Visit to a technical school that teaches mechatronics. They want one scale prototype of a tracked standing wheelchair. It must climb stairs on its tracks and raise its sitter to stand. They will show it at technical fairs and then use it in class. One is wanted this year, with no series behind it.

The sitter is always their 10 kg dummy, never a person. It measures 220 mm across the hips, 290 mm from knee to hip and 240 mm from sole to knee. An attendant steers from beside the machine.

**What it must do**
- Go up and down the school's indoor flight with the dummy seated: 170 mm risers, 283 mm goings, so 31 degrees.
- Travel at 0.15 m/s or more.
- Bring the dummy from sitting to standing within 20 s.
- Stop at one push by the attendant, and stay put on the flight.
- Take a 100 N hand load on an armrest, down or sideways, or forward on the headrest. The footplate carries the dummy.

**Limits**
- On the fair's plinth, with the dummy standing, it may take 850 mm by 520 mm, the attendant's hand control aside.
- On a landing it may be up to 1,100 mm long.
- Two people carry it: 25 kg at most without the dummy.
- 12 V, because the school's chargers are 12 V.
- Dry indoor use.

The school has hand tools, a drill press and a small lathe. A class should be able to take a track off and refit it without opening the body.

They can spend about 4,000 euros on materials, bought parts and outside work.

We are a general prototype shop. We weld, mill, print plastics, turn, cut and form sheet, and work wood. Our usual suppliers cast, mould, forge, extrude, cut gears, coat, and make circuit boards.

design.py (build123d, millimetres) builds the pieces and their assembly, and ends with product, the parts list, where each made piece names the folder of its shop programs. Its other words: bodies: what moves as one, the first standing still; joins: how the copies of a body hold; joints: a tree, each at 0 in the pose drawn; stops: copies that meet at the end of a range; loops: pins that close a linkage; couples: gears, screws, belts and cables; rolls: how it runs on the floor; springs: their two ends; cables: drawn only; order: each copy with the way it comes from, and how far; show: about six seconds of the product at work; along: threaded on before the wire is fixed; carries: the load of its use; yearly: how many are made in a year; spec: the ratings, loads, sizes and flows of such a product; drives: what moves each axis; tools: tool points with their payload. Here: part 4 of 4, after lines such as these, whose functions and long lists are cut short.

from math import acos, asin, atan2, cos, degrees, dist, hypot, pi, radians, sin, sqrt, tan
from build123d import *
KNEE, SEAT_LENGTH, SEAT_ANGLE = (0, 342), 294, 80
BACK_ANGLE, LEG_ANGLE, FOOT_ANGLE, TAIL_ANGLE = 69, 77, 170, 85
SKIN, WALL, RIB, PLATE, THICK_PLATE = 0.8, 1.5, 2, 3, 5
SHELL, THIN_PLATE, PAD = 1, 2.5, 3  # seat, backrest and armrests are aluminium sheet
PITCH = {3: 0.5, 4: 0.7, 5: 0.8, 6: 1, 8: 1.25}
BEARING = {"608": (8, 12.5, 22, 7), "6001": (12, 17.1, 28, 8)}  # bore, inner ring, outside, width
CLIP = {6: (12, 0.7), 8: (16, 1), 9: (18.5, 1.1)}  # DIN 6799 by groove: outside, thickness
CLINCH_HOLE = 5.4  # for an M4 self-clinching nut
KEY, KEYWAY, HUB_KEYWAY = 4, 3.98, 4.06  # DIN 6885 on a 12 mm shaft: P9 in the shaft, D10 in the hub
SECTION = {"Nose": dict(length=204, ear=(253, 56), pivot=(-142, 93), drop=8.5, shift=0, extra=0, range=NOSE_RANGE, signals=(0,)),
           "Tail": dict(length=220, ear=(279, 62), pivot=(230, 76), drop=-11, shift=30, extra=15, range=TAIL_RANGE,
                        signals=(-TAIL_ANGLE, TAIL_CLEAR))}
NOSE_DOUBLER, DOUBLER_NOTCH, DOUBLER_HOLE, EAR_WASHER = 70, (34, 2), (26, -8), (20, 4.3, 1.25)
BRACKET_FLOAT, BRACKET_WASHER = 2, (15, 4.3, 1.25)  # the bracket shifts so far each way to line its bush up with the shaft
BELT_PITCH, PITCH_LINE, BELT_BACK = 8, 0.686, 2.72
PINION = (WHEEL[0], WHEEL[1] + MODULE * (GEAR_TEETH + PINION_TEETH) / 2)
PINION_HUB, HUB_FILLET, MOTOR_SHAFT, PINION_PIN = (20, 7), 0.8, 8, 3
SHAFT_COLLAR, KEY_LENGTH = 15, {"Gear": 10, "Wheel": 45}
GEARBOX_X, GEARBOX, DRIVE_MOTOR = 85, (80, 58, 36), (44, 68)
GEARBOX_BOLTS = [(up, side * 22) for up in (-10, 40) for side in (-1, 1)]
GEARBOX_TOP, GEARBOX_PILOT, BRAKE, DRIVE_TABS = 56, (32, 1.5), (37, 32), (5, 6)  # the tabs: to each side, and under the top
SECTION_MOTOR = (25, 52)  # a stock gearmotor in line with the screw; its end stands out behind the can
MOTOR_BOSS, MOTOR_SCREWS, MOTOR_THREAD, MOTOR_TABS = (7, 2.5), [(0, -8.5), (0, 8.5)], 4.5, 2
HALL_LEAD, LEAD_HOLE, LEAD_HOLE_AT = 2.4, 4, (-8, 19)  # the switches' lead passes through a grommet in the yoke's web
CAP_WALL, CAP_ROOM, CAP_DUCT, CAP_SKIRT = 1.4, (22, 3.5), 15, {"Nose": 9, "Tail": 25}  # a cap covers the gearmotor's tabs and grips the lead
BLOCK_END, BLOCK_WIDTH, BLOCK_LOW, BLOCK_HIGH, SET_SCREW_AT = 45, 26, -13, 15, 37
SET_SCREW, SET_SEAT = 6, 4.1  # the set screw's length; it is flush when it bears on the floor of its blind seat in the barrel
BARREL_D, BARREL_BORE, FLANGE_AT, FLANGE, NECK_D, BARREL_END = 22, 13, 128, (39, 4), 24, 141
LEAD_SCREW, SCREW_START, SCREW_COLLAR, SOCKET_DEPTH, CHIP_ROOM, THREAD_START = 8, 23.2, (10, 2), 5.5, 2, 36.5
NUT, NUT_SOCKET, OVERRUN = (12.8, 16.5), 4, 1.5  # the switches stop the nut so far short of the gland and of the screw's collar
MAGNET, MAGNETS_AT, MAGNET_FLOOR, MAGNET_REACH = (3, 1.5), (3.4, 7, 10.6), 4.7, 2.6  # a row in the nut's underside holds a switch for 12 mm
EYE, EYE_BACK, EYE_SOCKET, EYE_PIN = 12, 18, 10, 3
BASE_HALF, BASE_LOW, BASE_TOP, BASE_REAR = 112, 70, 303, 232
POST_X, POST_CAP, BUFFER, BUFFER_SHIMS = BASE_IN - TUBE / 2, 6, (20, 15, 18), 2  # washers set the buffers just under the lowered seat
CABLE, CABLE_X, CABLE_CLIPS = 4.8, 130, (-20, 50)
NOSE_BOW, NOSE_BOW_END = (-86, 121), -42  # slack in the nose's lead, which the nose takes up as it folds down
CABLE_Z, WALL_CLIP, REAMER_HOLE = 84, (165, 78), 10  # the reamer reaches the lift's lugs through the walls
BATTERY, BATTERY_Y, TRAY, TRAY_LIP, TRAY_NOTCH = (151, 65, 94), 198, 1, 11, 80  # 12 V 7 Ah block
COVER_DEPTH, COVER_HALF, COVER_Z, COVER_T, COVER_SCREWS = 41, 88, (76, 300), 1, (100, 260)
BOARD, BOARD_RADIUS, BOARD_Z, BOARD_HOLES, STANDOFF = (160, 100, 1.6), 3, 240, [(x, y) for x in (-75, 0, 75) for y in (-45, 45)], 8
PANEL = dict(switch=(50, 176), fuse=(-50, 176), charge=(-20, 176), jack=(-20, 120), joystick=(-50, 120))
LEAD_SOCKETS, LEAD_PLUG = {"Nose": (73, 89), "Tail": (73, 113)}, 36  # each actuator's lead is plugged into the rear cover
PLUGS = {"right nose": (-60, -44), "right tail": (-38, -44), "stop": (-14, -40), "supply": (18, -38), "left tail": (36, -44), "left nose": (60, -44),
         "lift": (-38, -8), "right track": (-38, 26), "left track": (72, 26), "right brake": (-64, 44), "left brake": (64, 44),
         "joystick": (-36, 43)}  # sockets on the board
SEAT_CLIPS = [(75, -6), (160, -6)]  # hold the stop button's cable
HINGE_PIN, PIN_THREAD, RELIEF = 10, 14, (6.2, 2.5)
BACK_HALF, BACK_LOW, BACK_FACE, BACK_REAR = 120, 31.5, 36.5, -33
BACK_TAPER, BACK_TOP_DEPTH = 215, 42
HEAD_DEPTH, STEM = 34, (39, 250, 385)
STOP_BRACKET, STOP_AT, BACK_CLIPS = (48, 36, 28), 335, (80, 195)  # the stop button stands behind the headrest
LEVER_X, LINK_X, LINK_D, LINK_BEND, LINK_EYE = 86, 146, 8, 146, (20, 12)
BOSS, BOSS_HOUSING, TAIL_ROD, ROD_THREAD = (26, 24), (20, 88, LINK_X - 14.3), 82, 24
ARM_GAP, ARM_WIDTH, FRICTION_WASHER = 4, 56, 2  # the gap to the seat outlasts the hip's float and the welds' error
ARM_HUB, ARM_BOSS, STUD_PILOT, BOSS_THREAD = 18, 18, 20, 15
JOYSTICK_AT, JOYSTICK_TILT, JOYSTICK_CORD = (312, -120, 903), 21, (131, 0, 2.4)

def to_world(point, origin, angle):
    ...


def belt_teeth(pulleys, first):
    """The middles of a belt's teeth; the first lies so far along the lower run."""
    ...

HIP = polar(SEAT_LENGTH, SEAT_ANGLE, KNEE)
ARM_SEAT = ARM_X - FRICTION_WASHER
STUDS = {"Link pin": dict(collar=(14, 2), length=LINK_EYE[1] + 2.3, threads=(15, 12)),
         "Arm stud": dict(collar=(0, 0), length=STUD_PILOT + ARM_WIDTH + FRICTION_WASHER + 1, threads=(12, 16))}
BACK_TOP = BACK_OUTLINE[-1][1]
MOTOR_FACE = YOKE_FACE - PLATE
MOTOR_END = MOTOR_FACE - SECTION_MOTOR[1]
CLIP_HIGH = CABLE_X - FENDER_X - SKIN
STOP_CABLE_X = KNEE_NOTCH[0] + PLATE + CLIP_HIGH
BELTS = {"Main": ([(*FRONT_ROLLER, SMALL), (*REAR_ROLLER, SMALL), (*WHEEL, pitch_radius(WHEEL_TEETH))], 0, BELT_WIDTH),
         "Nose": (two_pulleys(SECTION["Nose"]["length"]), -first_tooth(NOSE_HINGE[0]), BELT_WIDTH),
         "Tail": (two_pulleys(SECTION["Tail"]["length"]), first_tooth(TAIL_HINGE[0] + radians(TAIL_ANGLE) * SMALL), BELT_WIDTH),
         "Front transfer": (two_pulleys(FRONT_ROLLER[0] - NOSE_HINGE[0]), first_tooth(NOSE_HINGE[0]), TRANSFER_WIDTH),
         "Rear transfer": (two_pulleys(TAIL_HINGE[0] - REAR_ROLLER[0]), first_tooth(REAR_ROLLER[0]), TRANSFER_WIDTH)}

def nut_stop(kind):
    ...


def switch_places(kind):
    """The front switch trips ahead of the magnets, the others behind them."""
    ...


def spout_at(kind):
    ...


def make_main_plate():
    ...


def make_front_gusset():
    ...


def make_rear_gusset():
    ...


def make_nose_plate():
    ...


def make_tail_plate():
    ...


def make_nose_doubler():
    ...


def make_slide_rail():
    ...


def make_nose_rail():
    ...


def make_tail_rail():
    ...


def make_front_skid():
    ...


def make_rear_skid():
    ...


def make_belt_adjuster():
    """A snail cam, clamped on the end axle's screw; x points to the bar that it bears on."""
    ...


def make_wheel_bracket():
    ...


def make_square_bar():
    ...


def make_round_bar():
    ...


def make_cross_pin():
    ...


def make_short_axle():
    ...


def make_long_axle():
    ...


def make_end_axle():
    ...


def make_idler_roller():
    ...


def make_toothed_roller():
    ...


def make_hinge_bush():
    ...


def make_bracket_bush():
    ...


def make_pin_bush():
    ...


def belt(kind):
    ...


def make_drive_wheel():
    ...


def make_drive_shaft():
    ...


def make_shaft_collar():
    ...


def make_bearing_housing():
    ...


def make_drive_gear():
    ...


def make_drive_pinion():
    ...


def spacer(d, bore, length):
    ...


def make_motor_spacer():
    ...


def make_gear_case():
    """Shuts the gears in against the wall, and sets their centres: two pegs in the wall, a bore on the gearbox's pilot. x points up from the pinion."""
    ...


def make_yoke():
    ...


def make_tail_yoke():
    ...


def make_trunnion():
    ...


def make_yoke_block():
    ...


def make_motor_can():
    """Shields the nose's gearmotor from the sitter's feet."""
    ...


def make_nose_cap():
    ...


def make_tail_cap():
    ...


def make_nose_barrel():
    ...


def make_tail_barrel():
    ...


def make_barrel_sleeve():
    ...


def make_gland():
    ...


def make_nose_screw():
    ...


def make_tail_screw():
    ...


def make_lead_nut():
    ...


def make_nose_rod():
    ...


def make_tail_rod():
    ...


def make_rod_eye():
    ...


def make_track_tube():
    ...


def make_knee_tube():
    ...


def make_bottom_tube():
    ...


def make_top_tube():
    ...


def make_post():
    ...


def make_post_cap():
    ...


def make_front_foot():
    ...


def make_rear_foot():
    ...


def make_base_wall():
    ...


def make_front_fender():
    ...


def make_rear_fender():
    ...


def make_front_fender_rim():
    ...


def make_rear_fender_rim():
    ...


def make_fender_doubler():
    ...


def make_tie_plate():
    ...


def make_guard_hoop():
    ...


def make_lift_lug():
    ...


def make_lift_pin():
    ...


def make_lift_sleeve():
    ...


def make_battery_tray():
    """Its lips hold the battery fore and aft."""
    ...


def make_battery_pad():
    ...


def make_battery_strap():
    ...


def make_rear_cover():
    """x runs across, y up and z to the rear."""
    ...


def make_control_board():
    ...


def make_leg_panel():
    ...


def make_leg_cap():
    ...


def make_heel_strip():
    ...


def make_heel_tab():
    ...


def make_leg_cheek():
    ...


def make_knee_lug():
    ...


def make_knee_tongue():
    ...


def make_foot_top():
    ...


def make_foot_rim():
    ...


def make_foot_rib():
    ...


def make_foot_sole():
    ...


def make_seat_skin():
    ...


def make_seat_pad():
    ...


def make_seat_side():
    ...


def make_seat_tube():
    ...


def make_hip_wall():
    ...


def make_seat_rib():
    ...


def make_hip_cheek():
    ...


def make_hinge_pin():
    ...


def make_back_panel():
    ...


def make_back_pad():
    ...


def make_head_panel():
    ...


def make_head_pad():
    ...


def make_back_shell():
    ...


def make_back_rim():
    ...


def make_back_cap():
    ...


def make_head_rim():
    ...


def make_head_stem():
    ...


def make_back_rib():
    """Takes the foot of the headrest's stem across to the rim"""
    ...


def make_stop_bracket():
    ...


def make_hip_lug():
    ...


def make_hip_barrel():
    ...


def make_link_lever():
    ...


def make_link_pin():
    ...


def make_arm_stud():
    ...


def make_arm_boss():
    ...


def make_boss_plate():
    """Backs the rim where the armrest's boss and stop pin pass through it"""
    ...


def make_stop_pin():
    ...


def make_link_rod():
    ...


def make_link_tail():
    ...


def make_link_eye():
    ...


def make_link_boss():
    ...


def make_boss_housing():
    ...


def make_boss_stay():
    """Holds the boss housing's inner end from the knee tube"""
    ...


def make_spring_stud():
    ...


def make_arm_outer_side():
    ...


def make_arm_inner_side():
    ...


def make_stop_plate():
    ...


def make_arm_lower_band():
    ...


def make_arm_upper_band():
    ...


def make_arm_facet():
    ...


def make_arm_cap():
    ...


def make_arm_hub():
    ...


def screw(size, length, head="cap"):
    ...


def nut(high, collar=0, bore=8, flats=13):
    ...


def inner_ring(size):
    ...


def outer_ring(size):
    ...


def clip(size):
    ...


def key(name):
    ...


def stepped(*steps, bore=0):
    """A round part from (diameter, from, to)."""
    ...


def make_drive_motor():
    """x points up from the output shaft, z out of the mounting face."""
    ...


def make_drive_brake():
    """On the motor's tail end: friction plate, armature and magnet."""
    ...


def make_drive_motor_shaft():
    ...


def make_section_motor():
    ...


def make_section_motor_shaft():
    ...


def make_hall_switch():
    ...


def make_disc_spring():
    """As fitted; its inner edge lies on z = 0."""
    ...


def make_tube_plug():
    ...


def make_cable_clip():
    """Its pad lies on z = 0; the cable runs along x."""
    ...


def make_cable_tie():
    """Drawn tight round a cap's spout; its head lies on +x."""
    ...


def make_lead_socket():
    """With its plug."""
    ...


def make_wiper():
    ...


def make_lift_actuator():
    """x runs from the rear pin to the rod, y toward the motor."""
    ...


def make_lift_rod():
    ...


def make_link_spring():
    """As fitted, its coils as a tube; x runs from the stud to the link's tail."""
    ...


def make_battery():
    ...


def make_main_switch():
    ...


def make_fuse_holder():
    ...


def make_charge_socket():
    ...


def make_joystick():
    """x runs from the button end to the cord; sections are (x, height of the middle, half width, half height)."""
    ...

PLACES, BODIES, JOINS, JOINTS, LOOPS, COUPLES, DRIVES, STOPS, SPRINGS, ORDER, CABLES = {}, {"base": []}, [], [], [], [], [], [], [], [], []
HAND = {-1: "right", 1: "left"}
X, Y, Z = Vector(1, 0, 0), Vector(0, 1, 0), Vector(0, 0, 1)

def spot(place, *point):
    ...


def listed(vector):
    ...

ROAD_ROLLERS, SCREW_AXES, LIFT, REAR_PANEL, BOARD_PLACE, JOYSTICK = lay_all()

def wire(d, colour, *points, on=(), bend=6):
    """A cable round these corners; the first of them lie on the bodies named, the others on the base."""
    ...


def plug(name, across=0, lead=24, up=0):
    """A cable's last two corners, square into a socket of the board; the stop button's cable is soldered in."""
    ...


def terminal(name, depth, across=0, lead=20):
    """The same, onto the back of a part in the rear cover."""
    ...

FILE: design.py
def lay_cables():
    """The joystick's lead and its four wires hang free."""
    top = BASE_LOW + TRAY + BATTERY[2] + 5
    plus, minus = (Vector(BATTERY[0] / 2 - 14, BATTERY_Y + side * 22, top) for side in (1, -1))
    wire(2.8, "red", plus, plus + Z * 22, plus + (-22, -14, 22), plus + (-30, -14, 2), *terminal("fuse", 30, -2, 14))
    wire(2.8, "red", *terminal("fuse", 30, 2, 45)[::-1], *terminal("switch", 17, 3.5, 58))
    wire(2.8, "red", *terminal("switch", 17, -3.5, 70)[::-1], *plug("supply", 2.5, 68))
    wire(2.8, "black", minus, minus + Z * 32, *plug("supply", -2.5, 45))
    wire(2.8, "red", *terminal("jack", 13, -1.6, 12)[::-1], terminal("charge", 24)[1] - Z * 5)
    wire(2.8, "red", *terminal("charge", 30, 0, 16)[::-1], terminal("fuse", 24, -16, 0)[0], terminal("fuse", 24, -5)[1])
    wire(2.8, "black", *terminal("jack", 13, 1.6, 24)[::-1], (26, 236, top + 12), (minus.X - 14, minus.Y, top + 12), minus + (-4, 0, -2))
    button = BACK_FACE - 2 * SHELL - HEAD_DEPTH - STOP_BRACKET[1] + 22
    back = [to_world(at, HIP, BACK_ANGLE) for at in ((STOP_AT - 7, button), (BACK_TOP, button), (BACK_TAPER + 5, BACK_REAR - CLIP_HIGH),
                                                     (BACK_CLIPS[0] - 30, BACK_REAR - CLIP_HIGH), (15, -90))]  # a loop, which the hip takes up as it folds
    seat = [to_world(at, KNEE, SEAT_ANGLE) for at in ((275, -90), (250, -28), (SEAT_CLIPS[1][0] + 28, SEAT_CLIPS[1][1]), (SEAT_CLIPS[0][0] - 35, SEAT_CLIPS[0][1]))]
    wire(CABLE, "black", *[(0, *at) for at in back[:2]], *[(STOP_CABLE_X, *at) for at in (*back[2:], *seat, (60, 316), (70, 262), (170, 262))],
         *plug("stop", 0, 50), on=["back"] * len(back) + ["seat"] * len(seat), bend=4)
    wire(CABLE, "black", spot(LIFT, 30, -20, 0), spot(LIFT, 30, -36, 0), (-10, 152, 202), *plug("lift", 0, 50), on=["lift"])
    for side in (-1, 1):
        hand, mirrored = HAND[side], lambda *corners: [(side * x, y, z) for x, y, z in corners]
        motor_top = PINION[1] + GEARBOX_TOP + DRIVE_MOTOR[1] - DRIVE_TABS[1]
        for end, colour in ((-1, "red"), (1, "black")):
            for d, size, z, socket in ((2.6, DRIVE_MOTOR[0], motor_top, plug(f"{hand} track", up=2.5 * end)),
                                       (1.8, BRAKE[0], motor_top + BRAKE[1], plug(f"{hand} brake", 1.25 * end * side))):
                x, y = GEARBOX_X - GEARBOX[2] / 2 - size / 2 - 4, PINION[0] + DRIVE_TABS[0] * end
                wire(d, colour, *mirrored((x, y, z), (x - 10 + 2 * end, y, z), (x - 10 + 2 * end, 160, z), (x + 2 * end, 195, min(socket[0].Z, 276))),
                     socket[0] - Z * max(0, socket[0].Z - 279), socket[1])
        wall, (clip_y, clip_z), face = BASE_HALF + CLIP_HIGH, WALL_CLIP, BASE_REAR + COVER_DEPTH
        for kind, leaves, route, inside in (
                ("Nose", 42, [(CABLE_X, *NOSE_BOW), (CABLE_X, NOSE_BOW_END, CABLE_Z), (CABLE_X, 105, CABLE_Z), (wall, clip_y - 25, clip_z),
                              (wall, clip_y + 20, clip_z), (wall - 3, 212, 60), (wall - 3, 270, 60), (wall - 3, 332, 70)], 80),
                ("Tail", 52, [(wall - 3, 284, 90), (wall + 2, 332, 113)], 62)):
            (axis, cap, inward), body, (x, z) = SCREW_AXES[side][kind], f"{hand} {kind.lower()} actuator", LEAD_SOCKETS[kind]
            wire(CABLE, "black", spot(cap, CAP_DUCT, 0, spout_at(kind)), spot(cap, leaves, 0, spout_at(kind)),
                 *mirrored(*route, (x, 332, z), (x, face + LEAD_PLUG, z)), on=[body] * 2, bend=3.4)
            wire(CABLE, "black", *mirrored((x, face - 14, z), (x, 240, z), (inside, 238, z + 24), (inside, 238, 186)), *plug(f"{hand} {kind.lower()}", 0, 22), bend=3.4)
            room = MOTOR_END - CAP_ROOM[1] / 2
            for tab, colour in ((-1, "red"), (1, "black")):
                wire(1.2, colour, spot(axis, 2 * tab, 0, room), spot(cap, CAP_DUCT - 6, tab * inward, room), spot(cap, CAP_DUCT, tab * inward, room),
                     spot(cap, CAP_DUCT, tab * inward, spout_at(kind)), on=[body] * 4, bend=3)
            groove, gather, (under, aside) = 0.6 - BARREL_D / 2, BLOCK_END + 16, LEAD_HOLE_AT
            for lane, at in zip((-1.6, -0.5, 0.5, 1.6), switch_places(kind)):
                wire(0.8, "black", spot(axis, groove, lane, at), spot(axis, groove, lane, gather), on=[body] * 2)
            duct = -(SECTION_MOTOR[0] + HALL_LEAD) / 2 - 0.1
            wire(HALL_LEAD, "black", *[spot(axis, x, -inward * y, z) for x, y, z in ((groove - 0.6, 0, gather), (-12.6, 4, gather - 5), (under, aside, BLOCK_END),
                                                                                   (under, aside, MOTOR_FACE - 4), (under - 3, aside, MOTOR_END + CAP_SKIRT[kind] + 14))],
                 spot(cap, duct, 0, MOTOR_END + CAP_SKIRT[kind] + 4), spot(cap, duct, 0, room), on=[body] * 7, bend=3)
    for k, colour in enumerate(("red", "yellow", "blue", "orange")):
        across, socket = 2.5 * k - 3.75, terminal("joystick", 14, 2 * k - 3, 22)
        x, high = PLUGS["joystick"][0] + across, 322 - 4 * (k % 2) - 2 * k
        wire(1.3, colour, *socket[::-1], (socket[0].X, 237, 160), (x - 26 + k, 237, 250), (x - 26 + k, 240, high), (x, 240, high),
             *plug("joystick", across, 14), bend=10)
    socket = spot(REAR_PANEL, *PANEL["joystick"], 16)
    wire(3.2, "white", spot(JOYSTICK, *JOYSTICK_CORD), spot(JOYSTICK, 146, 0, -6), (436, -112, 826), (420, -98, 796), (387, -60, 724), (387, 0, 640),
         (366, 60, 600), (366, 110, 525), (331, 170, 487),
         (303, 230, 413), (252, 280, 371), (225, 400, 345), (150, 470, 310), (70, 430, 190), (socket.X, 345, socket.Z), socket, bend=20)


lay_cables()


def copies(piece, shape):
    return [place * shape for place in PLACES[piece]]


if __name__ == "__main__":
    assembly = Compound(children=[
        *copies("Track tube", make_track_tube()),  # Track tube
        *copies("Bottom tube", make_bottom_tube()),  # Bottom tube
        *copies("Knee tube", make_knee_tube()),  # Knee tube
        *copies("Top tube", make_top_tube()),  # Top tube
        *copies("Leg panel", make_leg_panel()),  # Leg panel
        *copies("Battery tray", make_battery_tray()),  # Battery tray
        *copies("Front foot", make_front_foot()),  # Front foot
        *copies("Rear foot", make_rear_foot()),  # Rear foot
        *copies("Post", make_post()),  # Post
        *copies("Post cap", make_post_cap()),  # Post cap
        *copies("Base wall", make_base_wall()),  # Base wall
        *copies("Knee lug", make_knee_lug()),  # Knee lug
        *copies("Lift lug", make_lift_lug()),  # Lift lug
        *copies("Front fender rim", make_front_fender_rim()),  # Front fender rim
        *copies("Rear fender rim", make_rear_fender_rim()),  # Rear fender rim
        *copies("Front fender", make_front_fender()),  # Front fender
        *copies("Rear fender", make_rear_fender()),  # Rear fender
        *copies("Fender doubler", make_fender_doubler()),  # Fender doubler
        *copies("Tie plate", make_tie_plate()),  # Tie plate
        *copies("Boss stay", make_boss_stay()),  # Boss stay
        *copies("Boss housing", make_boss_housing()),  # Boss housing
        *copies("Spring stud", make_spring_stud()),  # Spring stud
        *copies("Leg cheek", make_leg_cheek()),  # Leg cheek
        *copies("Leg cap", make_leg_cap()),  # Leg cap
        *copies("Heel tab", make_heel_tab()),  # Heel tab
        *copies("Heel strip", make_heel_strip()),  # Heel strip
        *copies("Foot top", make_foot_top()),  # Foot top
        *copies("Foot rim", make_foot_rim()),  # Foot rim
        *copies("Foot sole", make_foot_sole()),  # Foot sole
        *copies("Foot rib", make_foot_rib()),  # Foot rib
        *copies("Knee tongue", make_knee_tongue()),  # Knee tongue
        *copies("Rear cover", make_rear_cover()),  # Rear cover
        *copies("Standoff M3x8", stepped((4.2, 0, STANDOFF), bore=3)),  # Standoff M3x8
        *copies("Control board", make_control_board()),  # Control board
        *copies("Button screw M3x6", screw(3, 6, "button")),  # Button screw M3x6
        *copies("Main switch", make_main_switch()),  # Main switch
        *copies("Stop button", stepped((14, -28, -10), (16, -10, 0), (22, 0, 6), (12, 6, 12), (30, 12, 20))),  # Stop button
        *copies("Panel nut M16", nut(3, 0, 16, 19)),  # Panel nut M16
        *copies("Fuse holder", make_fuse_holder()),  # Fuse holder
        *copies("Charge fuse holder", make_fuse_holder()),  # Charge fuse holder
        *copies("Panel nut M12", nut(3, 0, 12, 15)),  # Panel nut M12
        *copies("Joystick socket", stepped((10, -14, -8), (12, -8, 0), (15, 0, 2), (11, 2, 16))),  # Joystick socket
        *copies("Charge socket", make_charge_socket()),  # Charge socket
        *copies("Panel nut M8", nut(2, 0, 8, 11)),  # Panel nut M8
        *copies("Clinch nut M4", stepped((CLINCH_HOLE, -0.9, 0), (7.9, 0, 2), bore=4)),  # Clinch nut M4
        *copies("Battery", make_battery()),  # Battery
        *copies("Battery strap", make_battery_strap()),  # Battery strap
        *copies("Battery pad", make_battery_pad()),  # Battery pad
        *copies("Button screw M4x6", screw(4, 6, "button")),  # Button screw M4x6
        *copies("Tapping screw", screw(4.2, 9.5, "pan")),  # Tapping screw
        *copies("Lift actuator", make_lift_actuator()),  # Lift actuator
        *copies("Lift rod", make_lift_rod()),  # Lift rod
        *copies("Lift sleeve", make_lift_sleeve()),  # Lift sleeve
        *copies("Lift pin", make_lift_pin()),  # Lift pin
        *copies("Clip 6", clip(6)),  # Clip 6
        *copies("Main plate", make_main_plate()),  # Main plate
        *copies("Front gusset", make_front_gusset()),  # Front gusset
        *copies("Rear gusset", make_rear_gusset()),  # Rear gusset
        *copies("Square bar", make_square_bar()),  # Square bar
        *copies("Round bar", make_round_bar()),  # Round bar
        *copies("Long axle", make_long_axle()),  # Long axle
        *copies("Toothed roller", make_toothed_roller()),  # Toothed roller
        *copies("Bearing 608 inner", inner_ring("608")),  # Bearing 608 inner
        *copies("Bearing 608 outer", outer_ring("608")),  # Bearing 608 outer
        *copies("Short axle", make_short_axle()),  # Short axle
        *copies("Idler roller", make_idler_roller()),  # Idler roller
        *copies("Drive wheel", make_drive_wheel()),  # Drive wheel
        *copies("Main belt", belt("Main")),  # Main belt
        *copies("Front transfer belt", belt("Front transfer")),  # Front transfer belt
        *copies("Rear transfer belt", belt("Rear transfer")),  # Rear transfer belt
        *copies("Nose belt", belt("Nose")),  # Nose belt
        *copies("Cross pin", make_cross_pin()),  # Cross pin
        *copies("Yoke", make_yoke()),  # Yoke
        *copies("Yoke block", make_yoke_block()),  # Yoke block
        *copies("Trunnion", make_trunnion()),  # Trunnion
        *copies("Motor can", make_motor_can()),  # Motor can
        *copies("Section motor", make_section_motor()),  # Section motor
        *copies("Section motor shaft", make_section_motor_shaft()),  # Section motor shaft
        *copies("Tail yoke", make_tail_yoke()),  # Tail yoke
        *copies("Magnet", stepped((MAGNET[0], 0, MAGNET[1]))),  # Magnet
        *copies("Hall switch", make_hall_switch()),  # Hall switch
        *copies("Nose barrel", make_nose_barrel()),  # Nose barrel
        *copies("Nose screw", make_nose_screw()),  # Nose screw
        *copies("Nose rod", make_nose_rod()),  # Nose rod
        *copies("Rod eye", make_rod_eye()),  # Rod eye
        *copies("Lead nut", make_lead_nut()),  # Lead nut
        *copies("Dowel 3x12", stepped((EYE_PIN, 0, EYE))),  # Dowel 3x12
        *copies("Gland", make_gland()),  # Gland
        *copies("Wiper", make_wiper()),  # Wiper
        *copies("Screw M3x18", screw(3, 18)),  # Screw M3x18
        *copies("Sunk screw M3x8", screw(3, 8, "sunk")),  # Sunk screw M3x8
        *copies("Set screw M4x6", screw(4, SET_SCREW, "set")),  # Set screw M4x6
        *copies("Nose plate", make_nose_plate()),  # Nose plate
        *copies("Nose doubler", make_nose_doubler()),  # Nose doubler
        *copies("Slide rail", make_slide_rail()),  # Slide rail
        *copies("Hinge bush", make_hinge_bush()),  # Hinge bush
        *copies("Ear washer", spacer(*EAR_WASHER)),  # Ear washer
        *copies("Nut M4", nut(3.2, 0, 4, 7)),  # Nut M4
        *copies("Screw M4x6", screw(4, 6)),  # Screw M4x6
        *copies("Screw M4x10", screw(4, 10)),  # Screw M4x10
        *copies("Button screw M4x12", screw(4, 12, "button")),  # Button screw M4x12
        *copies("Washer M4", spacer(9, 4.3, 0.8)),  # Washer M4
        *copies("Screw M4x12", screw(4, 12)),  # Screw M4x12
        *copies("Button screw M4x8", screw(4, 8, "button")),  # Button screw M4x8
        *copies("Tail belt", belt("Tail")),  # Tail belt
        *copies("Tail barrel", make_tail_barrel()),  # Tail barrel
        *copies("Tail screw", make_tail_screw()),  # Tail screw
        *copies("Tail rod", make_tail_rod()),  # Tail rod
        *copies("Barrel sleeve", make_barrel_sleeve()),  # Barrel sleeve
        *copies("Tail plate", make_tail_plate()),  # Tail plate
        *copies("Drive shaft", make_drive_shaft()),  # Drive shaft
        *copies("Bearing housing", make_bearing_housing()),  # Bearing housing
        *copies("Bearing 6001 inner", inner_ring("6001")),  # Bearing 6001 inner
        *copies("Bearing 6001 outer", outer_ring("6001")),  # Bearing 6001 outer
        *copies("Shaft collar", make_shaft_collar()),  # Shaft collar
        *copies("Gear key", key("Gear")),  # Gear key
        *copies("Wheel key", key("Wheel")),  # Wheel key
        *copies("Drive gear", make_drive_gear()),  # Drive gear
        *copies("Drive pinion", make_drive_pinion()),  # Drive pinion
        *copies("Drive motor", make_drive_motor()),  # Drive motor
        *copies("Drive motor shaft", make_drive_motor_shaft()),  # Drive motor shaft
        *copies("Dowel 3x20", stepped((PINION_PIN, 0, PINION_HUB[0]))),  # Dowel 3x20
        *copies("Motor spacer", make_motor_spacer()),  # Motor spacer
        *copies("Gear case", make_gear_case()),  # Gear case
        *copies("Drive brake", make_drive_brake()),  # Drive brake
        *copies("Clip 9", clip(9)),  # Clip 9
        *copies("Screw M4x35", screw(4, 35)),  # Screw M4x35
        *copies("Wheel bracket", make_wheel_bracket()),  # Wheel bracket
        *copies("Bracket bush", make_bracket_bush()),  # Bracket bush
        *copies("Screw M4x16", screw(4, 16)),  # Screw M4x16
        *copies("Link boss", make_link_boss()),  # Link boss
        *copies("Link rod", make_link_rod()),  # Link rod
        *copies("Link tail", make_link_tail()),  # Link tail
        *copies("Link eye", make_link_eye()),  # Link eye
        *copies("Nut M8", nut(6.8)),  # Nut M8
        *copies("Pin bush", make_pin_bush()),  # Pin bush
        *copies("Link spring", make_link_spring()),  # Link spring
        *copies("Clip 8", clip(8)),  # Clip 8
        *copies("Washer M8", spacer(16, 8.4, 1.6)),  # Washer M8
        *copies("Lock nut M8", nut(6.8, 2.4)),  # Lock nut M8
        *copies("Guard hoop", make_guard_hoop()),  # Guard hoop
        *copies("Washer M6", spacer(12, 6.4, 1.6)),  # Washer M6
        *copies("Seat buffer", stepped((BUFFER[0], 0, BUFFER[1]), (6, -BUFFER[2], 0))),  # Seat buffer
        *copies("Cable clip", make_cable_clip()),  # Cable clip
        *copies("Seat skin", make_seat_skin()),  # Seat skin
        *copies("Seat tube", make_seat_tube()),  # Seat tube
        *copies("Seat rib", make_seat_rib()),  # Seat rib
        *copies("Hip cheek", make_hip_cheek()),  # Hip cheek
        *copies("Hip wall", make_hip_wall()),  # Hip wall
        *copies("Seat side", make_seat_side()),  # Seat side
        *copies("Tube plug", make_tube_plug()),  # Tube plug
        *copies("Seat pad", make_seat_pad()),  # Seat pad
        *copies("Back panel", make_back_panel()),  # Back panel
        *copies("Head panel", make_head_panel()),  # Head panel
        *copies("Back rim", make_back_rim()),  # Back rim
        *copies("Head stem", make_head_stem()),  # Head stem
        *copies("Head rim", make_head_rim()),  # Head rim
        *copies("Back rib", make_back_rib()),  # Back rib
        *copies("Stop bracket", make_stop_bracket()),  # Stop bracket
        *copies("Hip lug", make_hip_lug()),  # Hip lug
        *copies("Arm boss", make_arm_boss()),  # Arm boss
        *copies("Stop pin", make_stop_pin()),  # Stop pin
        *copies("Link lever", make_link_lever()),  # Link lever
        *copies("Boss plate", make_boss_plate()),  # Boss plate
        *copies("Back cap", make_back_cap()),  # Back cap
        *copies("Link pin", make_link_pin()),  # Link pin
        *copies("Arm stud", make_arm_stud()),  # Arm stud
        *copies("Back shell", make_back_shell()),  # Back shell
        *copies("Hip barrel", make_hip_barrel()),  # Hip barrel
        *copies("Back pad", make_back_pad()),  # Back pad
        *copies("Head pad", make_head_pad()),  # Head pad
        *copies("Hinge pin", make_hinge_pin()),  # Hinge pin
        *copies("Button screw M6x12", screw(6, 12, "button")),  # Button screw M6x12
        *copies("Arm inner side", make_arm_inner_side()),  # Arm inner side
        *copies("Arm outer side", make_arm_outer_side()),  # Arm outer side
        *copies("Arm hub", make_arm_hub()),  # Arm hub
        *copies("Stop plate", make_stop_plate()),  # Stop plate
        *copies("Arm lower band", make_arm_lower_band()),  # Arm lower band
        *copies("Arm upper band", make_arm_upper_band()),  # Arm upper band
        *copies("Arm facet", make_arm_facet()),  # Arm facet
        *copies("Arm cap", make_arm_cap()),  # Arm cap

        *copies("Friction washer", spacer(20, 10.5, FRICTION_WASHER)),  # Friction washer
        *copies("Disc spring", make_disc_spring()),  # Disc spring
        *copies("Joystick", make_joystick()),  # Joystick
        *copies("Nose rail", make_nose_rail()),  # Nose rail
        *copies("Tail rail", make_tail_rail()),  # Tail rail
        *copies("Front skid", make_front_skid()),  # Front skid
        *copies("Rear skid", make_rear_skid()),  # Rear skid
        *copies("Button screw M3x12", screw(3, 12, "button")),  # Button screw M3x12
        *copies("End axle", make_end_axle()),  # End axle
        *copies("Belt adjuster", make_belt_adjuster()),  # Belt adjuster
        *copies("Bracket washer", spacer(*BRACKET_WASHER)),  # Bracket washer
        *copies("Nose cap", make_nose_cap()),  # Nose cap
        *copies("Tail cap", make_tail_cap()),  # Tail cap
        *copies("Grommet", stepped((6, -1, 0), (LEAD_HOLE, 0, PLATE), (6, PLATE, PLATE + 1), bore=2.5)),  # Grommet
        *copies("Cable tie", make_cable_tie()),  # Cable tie
        *copies("Lead socket", make_lead_socket()),  # Lead socket
    ])


def made(material, finish, *names, **more):
    return {name: {"folder": name.lower().replace(" ", "_"), "material": material, "finish": finish, **more} for name in names}


def bought(what, *names, **more):
    return {name: {"bought": what, **more} for name in names}


def thread(d, start, end, male=False, pitch=None):
    return {"male": male, "d": d, "pitch": pitch or PITCH[d], "from": list(start), "to": list(end)}


def along_z(d, start, end, male=False, pitch=None):
    return [thread(d, (0, 0, start), (0, 0, end), male, pitch)]


BLACK, GREY = "#1d1f21 paint", "#9a9b91 anodised"
TRACK_UNIT = "DC motor 12 V 40 W with 50:1 worm gear, 80 rpm, 2.7 N m, cross-drilled shaft and spring-applied brake of 0.12 N m"
SECTION_UNIT = "DC gear motor 12 V 18 W, 25 x 52 mm, 47:1, 165 rpm, 0.37 N m, 4 mm D shaft"
LIFT_UNIT = "linear actuator 12 V 36 W, 800 N, 100 mm stroke, self-locking, with limit switches and end signal"
PIECES = {
    **made("steel DC01", BLACK, "Base wall", "Front fender", "Rear fender", "Front fender rim", "Rear fender rim", "Fender doubler", "Tie plate",
           "Battery tray",
           "Leg panel", "Heel strip", "Heel tab", "Leg cheek", "Leg cap", "Knee tongue", "Foot top", "Foot rim", "Foot rib", "Foot sole"),
    **made("mild steel S235", BLACK, "Track tube", "Bottom tube", "Knee tube", "Top tube", "Post", "Post cap", "Front foot", "Rear foot", "Knee lug",
           "Lift lug", "Boss housing", "Boss stay", "Spring stud",
           "Yoke", "Tail yoke", "Yoke block", "Trunnion"),
    **made("aluminium 5052-H32", BLACK, "Seat skin", "Seat side", "Seat rib", "Hip cheek", "Hip wall", "Back panel", "Back shell", "Back rim",
           "Back cap", "Back rib", "Stop bracket", "Hip barrel", "Hip lug", "Link lever",
           "Head panel", "Head rim", "Head stem", "Arm inner side", "Arm outer side", "Arm lower band", "Arm upper band", "Arm facet", "Arm cap",
           "Boss plate", "Stop plate", "Rear cover", "Battery strap"),
    **made("aluminium 6061-T6", BLACK, "Seat tube", "Arm boss", "Stop pin", "Arm hub", "Bearing housing", "Nose barrel", "Tail barrel"),
    **made("mild steel S235", "blackened steel", "Link eye", "Link tail"),
    **made("stainless steel 304", "stainless steel", "Nose rod", "Tail rod"),
    **made("stainless steel 303", "stainless steel", "Short axle", "Long axle", "End axle", "Cross pin", "Hinge pin", "Link boss", "Link pin"),
    **made("alloy steel 42CrMo4", "blackened steel", "Arm stud"),  # 310 MPa when a hand pulls the armrest sideways with 100 N
    **made("alloy steel 42CrMo4", "blackened steel", "Drive shaft"),  # its thin outer journal carries the belts' pull
    **made("steel C45", "blackened steel", "Shaft collar", "Drive gear", "Drive pinion", "Nose screw", "Tail screw", "Lift pin", "Link rod"),
    **made("aluminium 6061-T6", GREY, "Main plate", "Front gusset", "Rear gusset", "Nose plate", "Tail plate", "Belt adjuster"),
    **made("aluminium 6061-T6", "aluminium", "Square bar", "Round bar", "Motor spacer", "Lift sleeve", "Motor can", "Barrel sleeve", "Guard hoop"),
    **made("aluminium 6061-T6", "#3c3c3c paint", "Gland"),
    **made("aluminium 6061-T6", "#4a4742 anodised", "Nose doubler"),
    **made("aluminium 5052-H32", GREY, "Wheel bracket"),
    **made("phosphor bronze", "bronze", "Hinge bush", "Bracket bush", "Pin bush", "Lead nut"),
    **made("phosphor bronze", "#5e4433", "Rod eye"),
    **made("PA12", "#54402f plastic", "Toothed roller", "Idler roller"),
    **made("PA12", "black plastic", "Drive wheel", "Gear case", "Nose cap", "Tail cap"),
    **made("acetal (POM)", "black plastic", "Slide rail", "Nose rail", "Tail rail", "Front skid", "Rear skid"),
    **made("foam", "#2e2e31 foam", "Seat pad", "Back pad", "Head pad", "Battery pad"),  # closed-cell EVA sheet
    **made("FR4", "green", "Control board"),
    **{f"{kind} belt": {"bought": f"toothed belt HTD {len(belt_teeth(pulleys, first)) * BELT_PITCH}-8M, slit to {width} mm", "material": "rubber CR",
                        "finish": "black rubber"} for kind, (pulleys, first, width) in BELTS.items()},
    **{f"Bearing {size} {ring}": {"bought": f"BEARING {size}"} for size in BEARING for ring in ("inner", "outer")},
    **{f"Clip {size}": {"bought": f"DIN6799 {size}"} for size in CLIP},
    **{f"{name} key": {"bought": f"parallel key DIN 6885 A {KEY}x{KEY}x{length}", "material": "steel C45", "finish": "steel"}
       for name, length in KEY_LENGTH.items()},
    **{name: {"bought": f"{standard} {name.split()[-1]}", **look} for start, standard, look in (
        ("Screw M", "ISO4762", {"finish": "blackened steel"}), ("Button screw", "ISO7380", {}), ("Sunk screw", "ISO10642", {}),
                ("Set screw", "ISO4026", {"finish": "blackened steel"}), ("Washer", "ISO7089", {}),
        ("Nut", "ISO4032", {}), ("Lock nut", "ISO7040", {}), ("Dowel", "ISO2338", {}),
                ("Clinch nut", "CLINCH", {}), ("Standoff", "STANDOFF", {})) for name in PLACES if name.startswith(start)},
    **{f"Panel nut M{d}": {"bought": f"panel nut M{d}x1", "material": "brass C360", "finish": "nickel",
                           "threads": along_z(d, 0, 2 if d == 8 else 3, pitch=1)} for d in (8, 12, 16)},
    **bought("ORING 10x1.5", "Wiper", material="rubber NBR"),
    **bought("ribbed insert for 20 x 1.5 square tube", "Tube plug", material="HDPE", finish="black plastic"),
    **bought("TAPPING 4.2x9.5", "Tapping screw"),
    **bought("NYLON M10", "Friction washer", finish="black plastic"),
    **bought("self-adhesive cable clip for 5 mm cable", "Cable clip", material="PA6", finish="black plastic"),
    **bought("rubber grommet 2.5 x 4 for 3 mm sheet", "Grommet", material="rubber", finish="black rubber"),
    **bought("cable tie 2.5 mm", "Cable tie", material="PA6", finish="black plastic"),
    **bought("8-pole panel socket M12, A-coded, 2 A, with plug", "Lead socket", material="zinc", finish="black plastic", grams=18,
             threads=along_z(12, 0, -8, True, 1)),
    **bought("rubber buffer 20 x 15 with stud M6 x 18", "Seat buffer", material="rubber", finish="black rubber", grams=12,
             threads=along_z(6, 0, -BUFFER[2], True)),
    **bought(TRACK_UNIT, "Drive motor", finish="zinc steel", grams=680, threads=[thread(4, (*at, 0), (*at, -10)) for at in GEARBOX_BOLTS]),
    **bought(TRACK_UNIT, "Drive motor shaft", finish="steel", grams=20),
    **bought(TRACK_UNIT, "Drive brake", finish="black paint", grams=200),
    **bought(SECTION_UNIT, "Section motor", finish="black paint", grams=85,
             threads=[thread(3, (*at, MOTOR_FACE), (*at, MOTOR_FACE - MOTOR_THREAD)) for at in MOTOR_SCREWS]),
    **bought(SECTION_UNIT, "Section motor shaft", finish="steel", grams=3),
    **bought("Hall sensor 5 V, open drain, inverted (it conducts until a magnet comes), flat TO-92", "Hall switch", material="PBT-GF30", finish="black plastic"),
    **bought("MAGNET 3x1.5", "Magnet"),
    **bought(LIFT_UNIT, "Lift actuator", finish="aluminium", grams=820),
    **bought(LIFT_UNIT, "Lift rod", finish="aluminium", grams=130),
    **bought("extension spring 1.4 x 11.2, 100 coils, free length 161, 0.42 N/mm", "Link spring", material="spring steel", finish="steel", grams=38),
    **bought("disc spring DIN 2093 A 16, 16 x 8.2 x 0.9, free height 1.25", "Disc spring", material="spring steel", finish="blackened steel"),
    **bought("mudguard washer 4.3 x 20 x 1.25", "Ear washer", material="mild steel S235", finish="zinc steel"),
    **bought("mudguard washer 4.3 x 15 x 1.25", "Bracket washer", material="mild steel S235", finish="zinc steel"),
    **bought("sealed lead-acid battery 12 V 7 Ah", "Battery", material="ABS", finish="dark grey plastic", grams=2100),
    **bought("rocker switch 12 V 20 A", "Main switch", material="PA6", finish="black plastic", grams=5),
    **bought("emergency stop switch 16 mm, 1 NC, 3 A", "Stop button", material="PA6", finish="red plastic", grams=18,
             threads=along_z(16, 0, -10, True, 1)),
    **bought("panel fuse holder with 20 A fuse", "Fuse holder", material="PA6", finish="black plastic", grams=10,
             threads=along_z(12, 0, -9, True, 1)),
    **bought("panel fuse holder with 3 A fuse", "Charge fuse holder", material="PA6", finish="black plastic", grams=10,
             threads=along_z(12, 0, -9, True, 1)),
    **bought("4-pole panel socket GX12 with plug", "Joystick socket", material="zinc", finish="nickel", grams=14,
             threads=along_z(12, 0, -8, True, 1)),
    **bought("JACK 5.5x2.1", "Charge socket"),
    **bought("thumb joystick with two buttons, 3.3 V two-wire bus", "Joystick", material="ABS", finish="white plastic", grams=75),
}
for piece, threads in {
    "Lead nut": along_z(LEAD_SCREW, 0, NUT[1] - NUT_SOCKET),
    **{f"{kind} screw": along_z(LEAD_SCREW, THREAD_START, nut_stop(kind) - 0.5, True) for kind in SECTION},
    **{name: along_z(8, -RELIEF[1], -size["threads"][0], True) + along_z(8, size["length"] + RELIEF[1], size["length"] + size["threads"][1], True)
       for name, size in STUDS.items()},
    "Arm boss": along_z(8, ARM_SEAT - STUD_PILOT, ARM_SEAT - STUD_PILOT - BOSS_THREAD),
    "Link boss": [thread(LINK_D, (-BOSS[0] / 2, 0, LINK_X), (BOSS[0] / 2, 0, LINK_X))],
    "Link rod": [thread(LINK_D, (2, 0, 0), (2 + ROD_THREAD, 0, 0), True)],
    "Link tail": [thread(LINK_D, (-2, 0, 0), (-2 - ROD_THREAD, 0, 0), True)],
}.items():
    PIECES[piece]["threads"] = threads


def both(joint, value):
    return {f"{hand} {joint}": value for hand in HAND.values()}


product = {
    "name": "Tracked standing wheelchair prototype",
    "yearly": 1,
    "pieces": PIECES,
    "bodies": BODIES,
    "joins": JOINS,  # screws, studs and plain nuts are set with medium threadlocker, which has no join here
    "joints": JOINTS,
    "stops": STOPS,
    "loops": LOOPS,
    "couples": COUPLES,
    "springs": SPRINGS,
    "drives": DRIVES,
    "rolls": {"along": [0, -1, 0], "wheels": ROAD_ROLLERS, "driven_by": ROAD_ROLLERS[0][0]},
    "tools": [{"on": "Seat skin-1", "at": listed((0, *to_world((190, 100), KNEE, SEAT_ANGLE))), "payload_kg": 10}],
    "carries": [{"on": ["Foot top-1"], "newtons": 100}],  # the 10 kg dummy, standing
    # Rails: 12 V from the 7 Ah battery through the 20 A fuse and the main switch to the board; the charge socket joins behind that fuse,
    #   through a 3 A fuse of its own. These wires are all 1.5 mm2. The buttons give the stick one group of motors at a time.
    #   Motor rail, 12 V, through the board's relay: at their peaks 18 A for the tracks, 8 A for noses and tails, or 5 A for the lift.
    #   Stop loop, 12 V, 0.9 A, behind a 2 A fuse on the board and through the stop button, whose two-core cable runs down the backrest and under
    #   the seat: the relay's coil, both brakes, and the line that wakes the gate drivers and tells the controller. No motor can feed this loop,
    #   so the button applies the brakes whatever the controller and the motors do.
    #   Control rail, 12 V, 0.1 A, behind a 0.5 A fuse: the controller module, which gives the logic 5 V, 90 mA and 3.3 V, 10 mA.
    # Track motors, 4.4 A rated: each a bridge of four 7 milliohm MOSFETs behind a 7.5 A fuse; an XT30 plug, red and black wires of 1.5 mm2.
    #   Its DRV8701 interlocks the gates, limits at 9 A (0.6 W a MOSFET) and shorts the motor to slow it; the controller reads the current and ends a stall.
    # Track brakes, 0.4 A each: fed from the stop loop, each released by a transistor; red and black wires of 0.75 mm2.
    # Lift, 3 A: the same bridge, limited at 4 A, behind a 4 A fuse; its four-core cable also brings the end signal. Its limit switches are inside it.
    # Nose and tail motors, 1.5 A each: a DRV8871 that limits at 2 A. Hall switches under each barrel signal both ends and flat, and a tail within
    #   the links' reach, to an MCP23017 on 5 V; left and right are levelled there. A broken lead reads as a limit reached. Each eight-core lead
    #   is tied into its motor's cap, leaves it inward, away from the belts, and is plugged into the rear cover.
    # Two-wire bus: 5 V on the board; a TCA9517 buffers and shifts it to 3.3 V for the tilt sensor and the joystick, through four coloured wires,
    #   the rear socket and the white lead. The controller stops all motors when a reading is 50 ms late, and parts the buffer from a hung lead.
    # Tilt sensor: the controller refuses to climb nose first beyond 10 degrees, and any slope beyond 33.
    "cables": CABLES,
    "order": ORDER,
    "show": [
        {"move": {**both("armrest", 90), **both("tail", -80)}, "seconds": 1.2},
        {"move": {"knee": -SEAT_ANGLE}, "seconds": 1.5},
        {"move": {**both("armrest", 0), **both("nose", 40)}, "seconds": 0.8},
        {"move": both("track", 360), "seconds": 1.2},
        {"move": {"knee": 0, **both("nose", 0)}, "seconds": 1.5},
        {"move": both("tail", 0), "seconds": 0.8},
    ],
    "spec": {"grams": 20000, "volts": 12,
             "loads": [{"on": "Arm cap-1", "newtons": 100, "way": [0, 0, -1]}, {"on": "Head panel-1", "newtons": 100, "way": [0, -1, 0]}]},  # a hand that leans or pushes
}
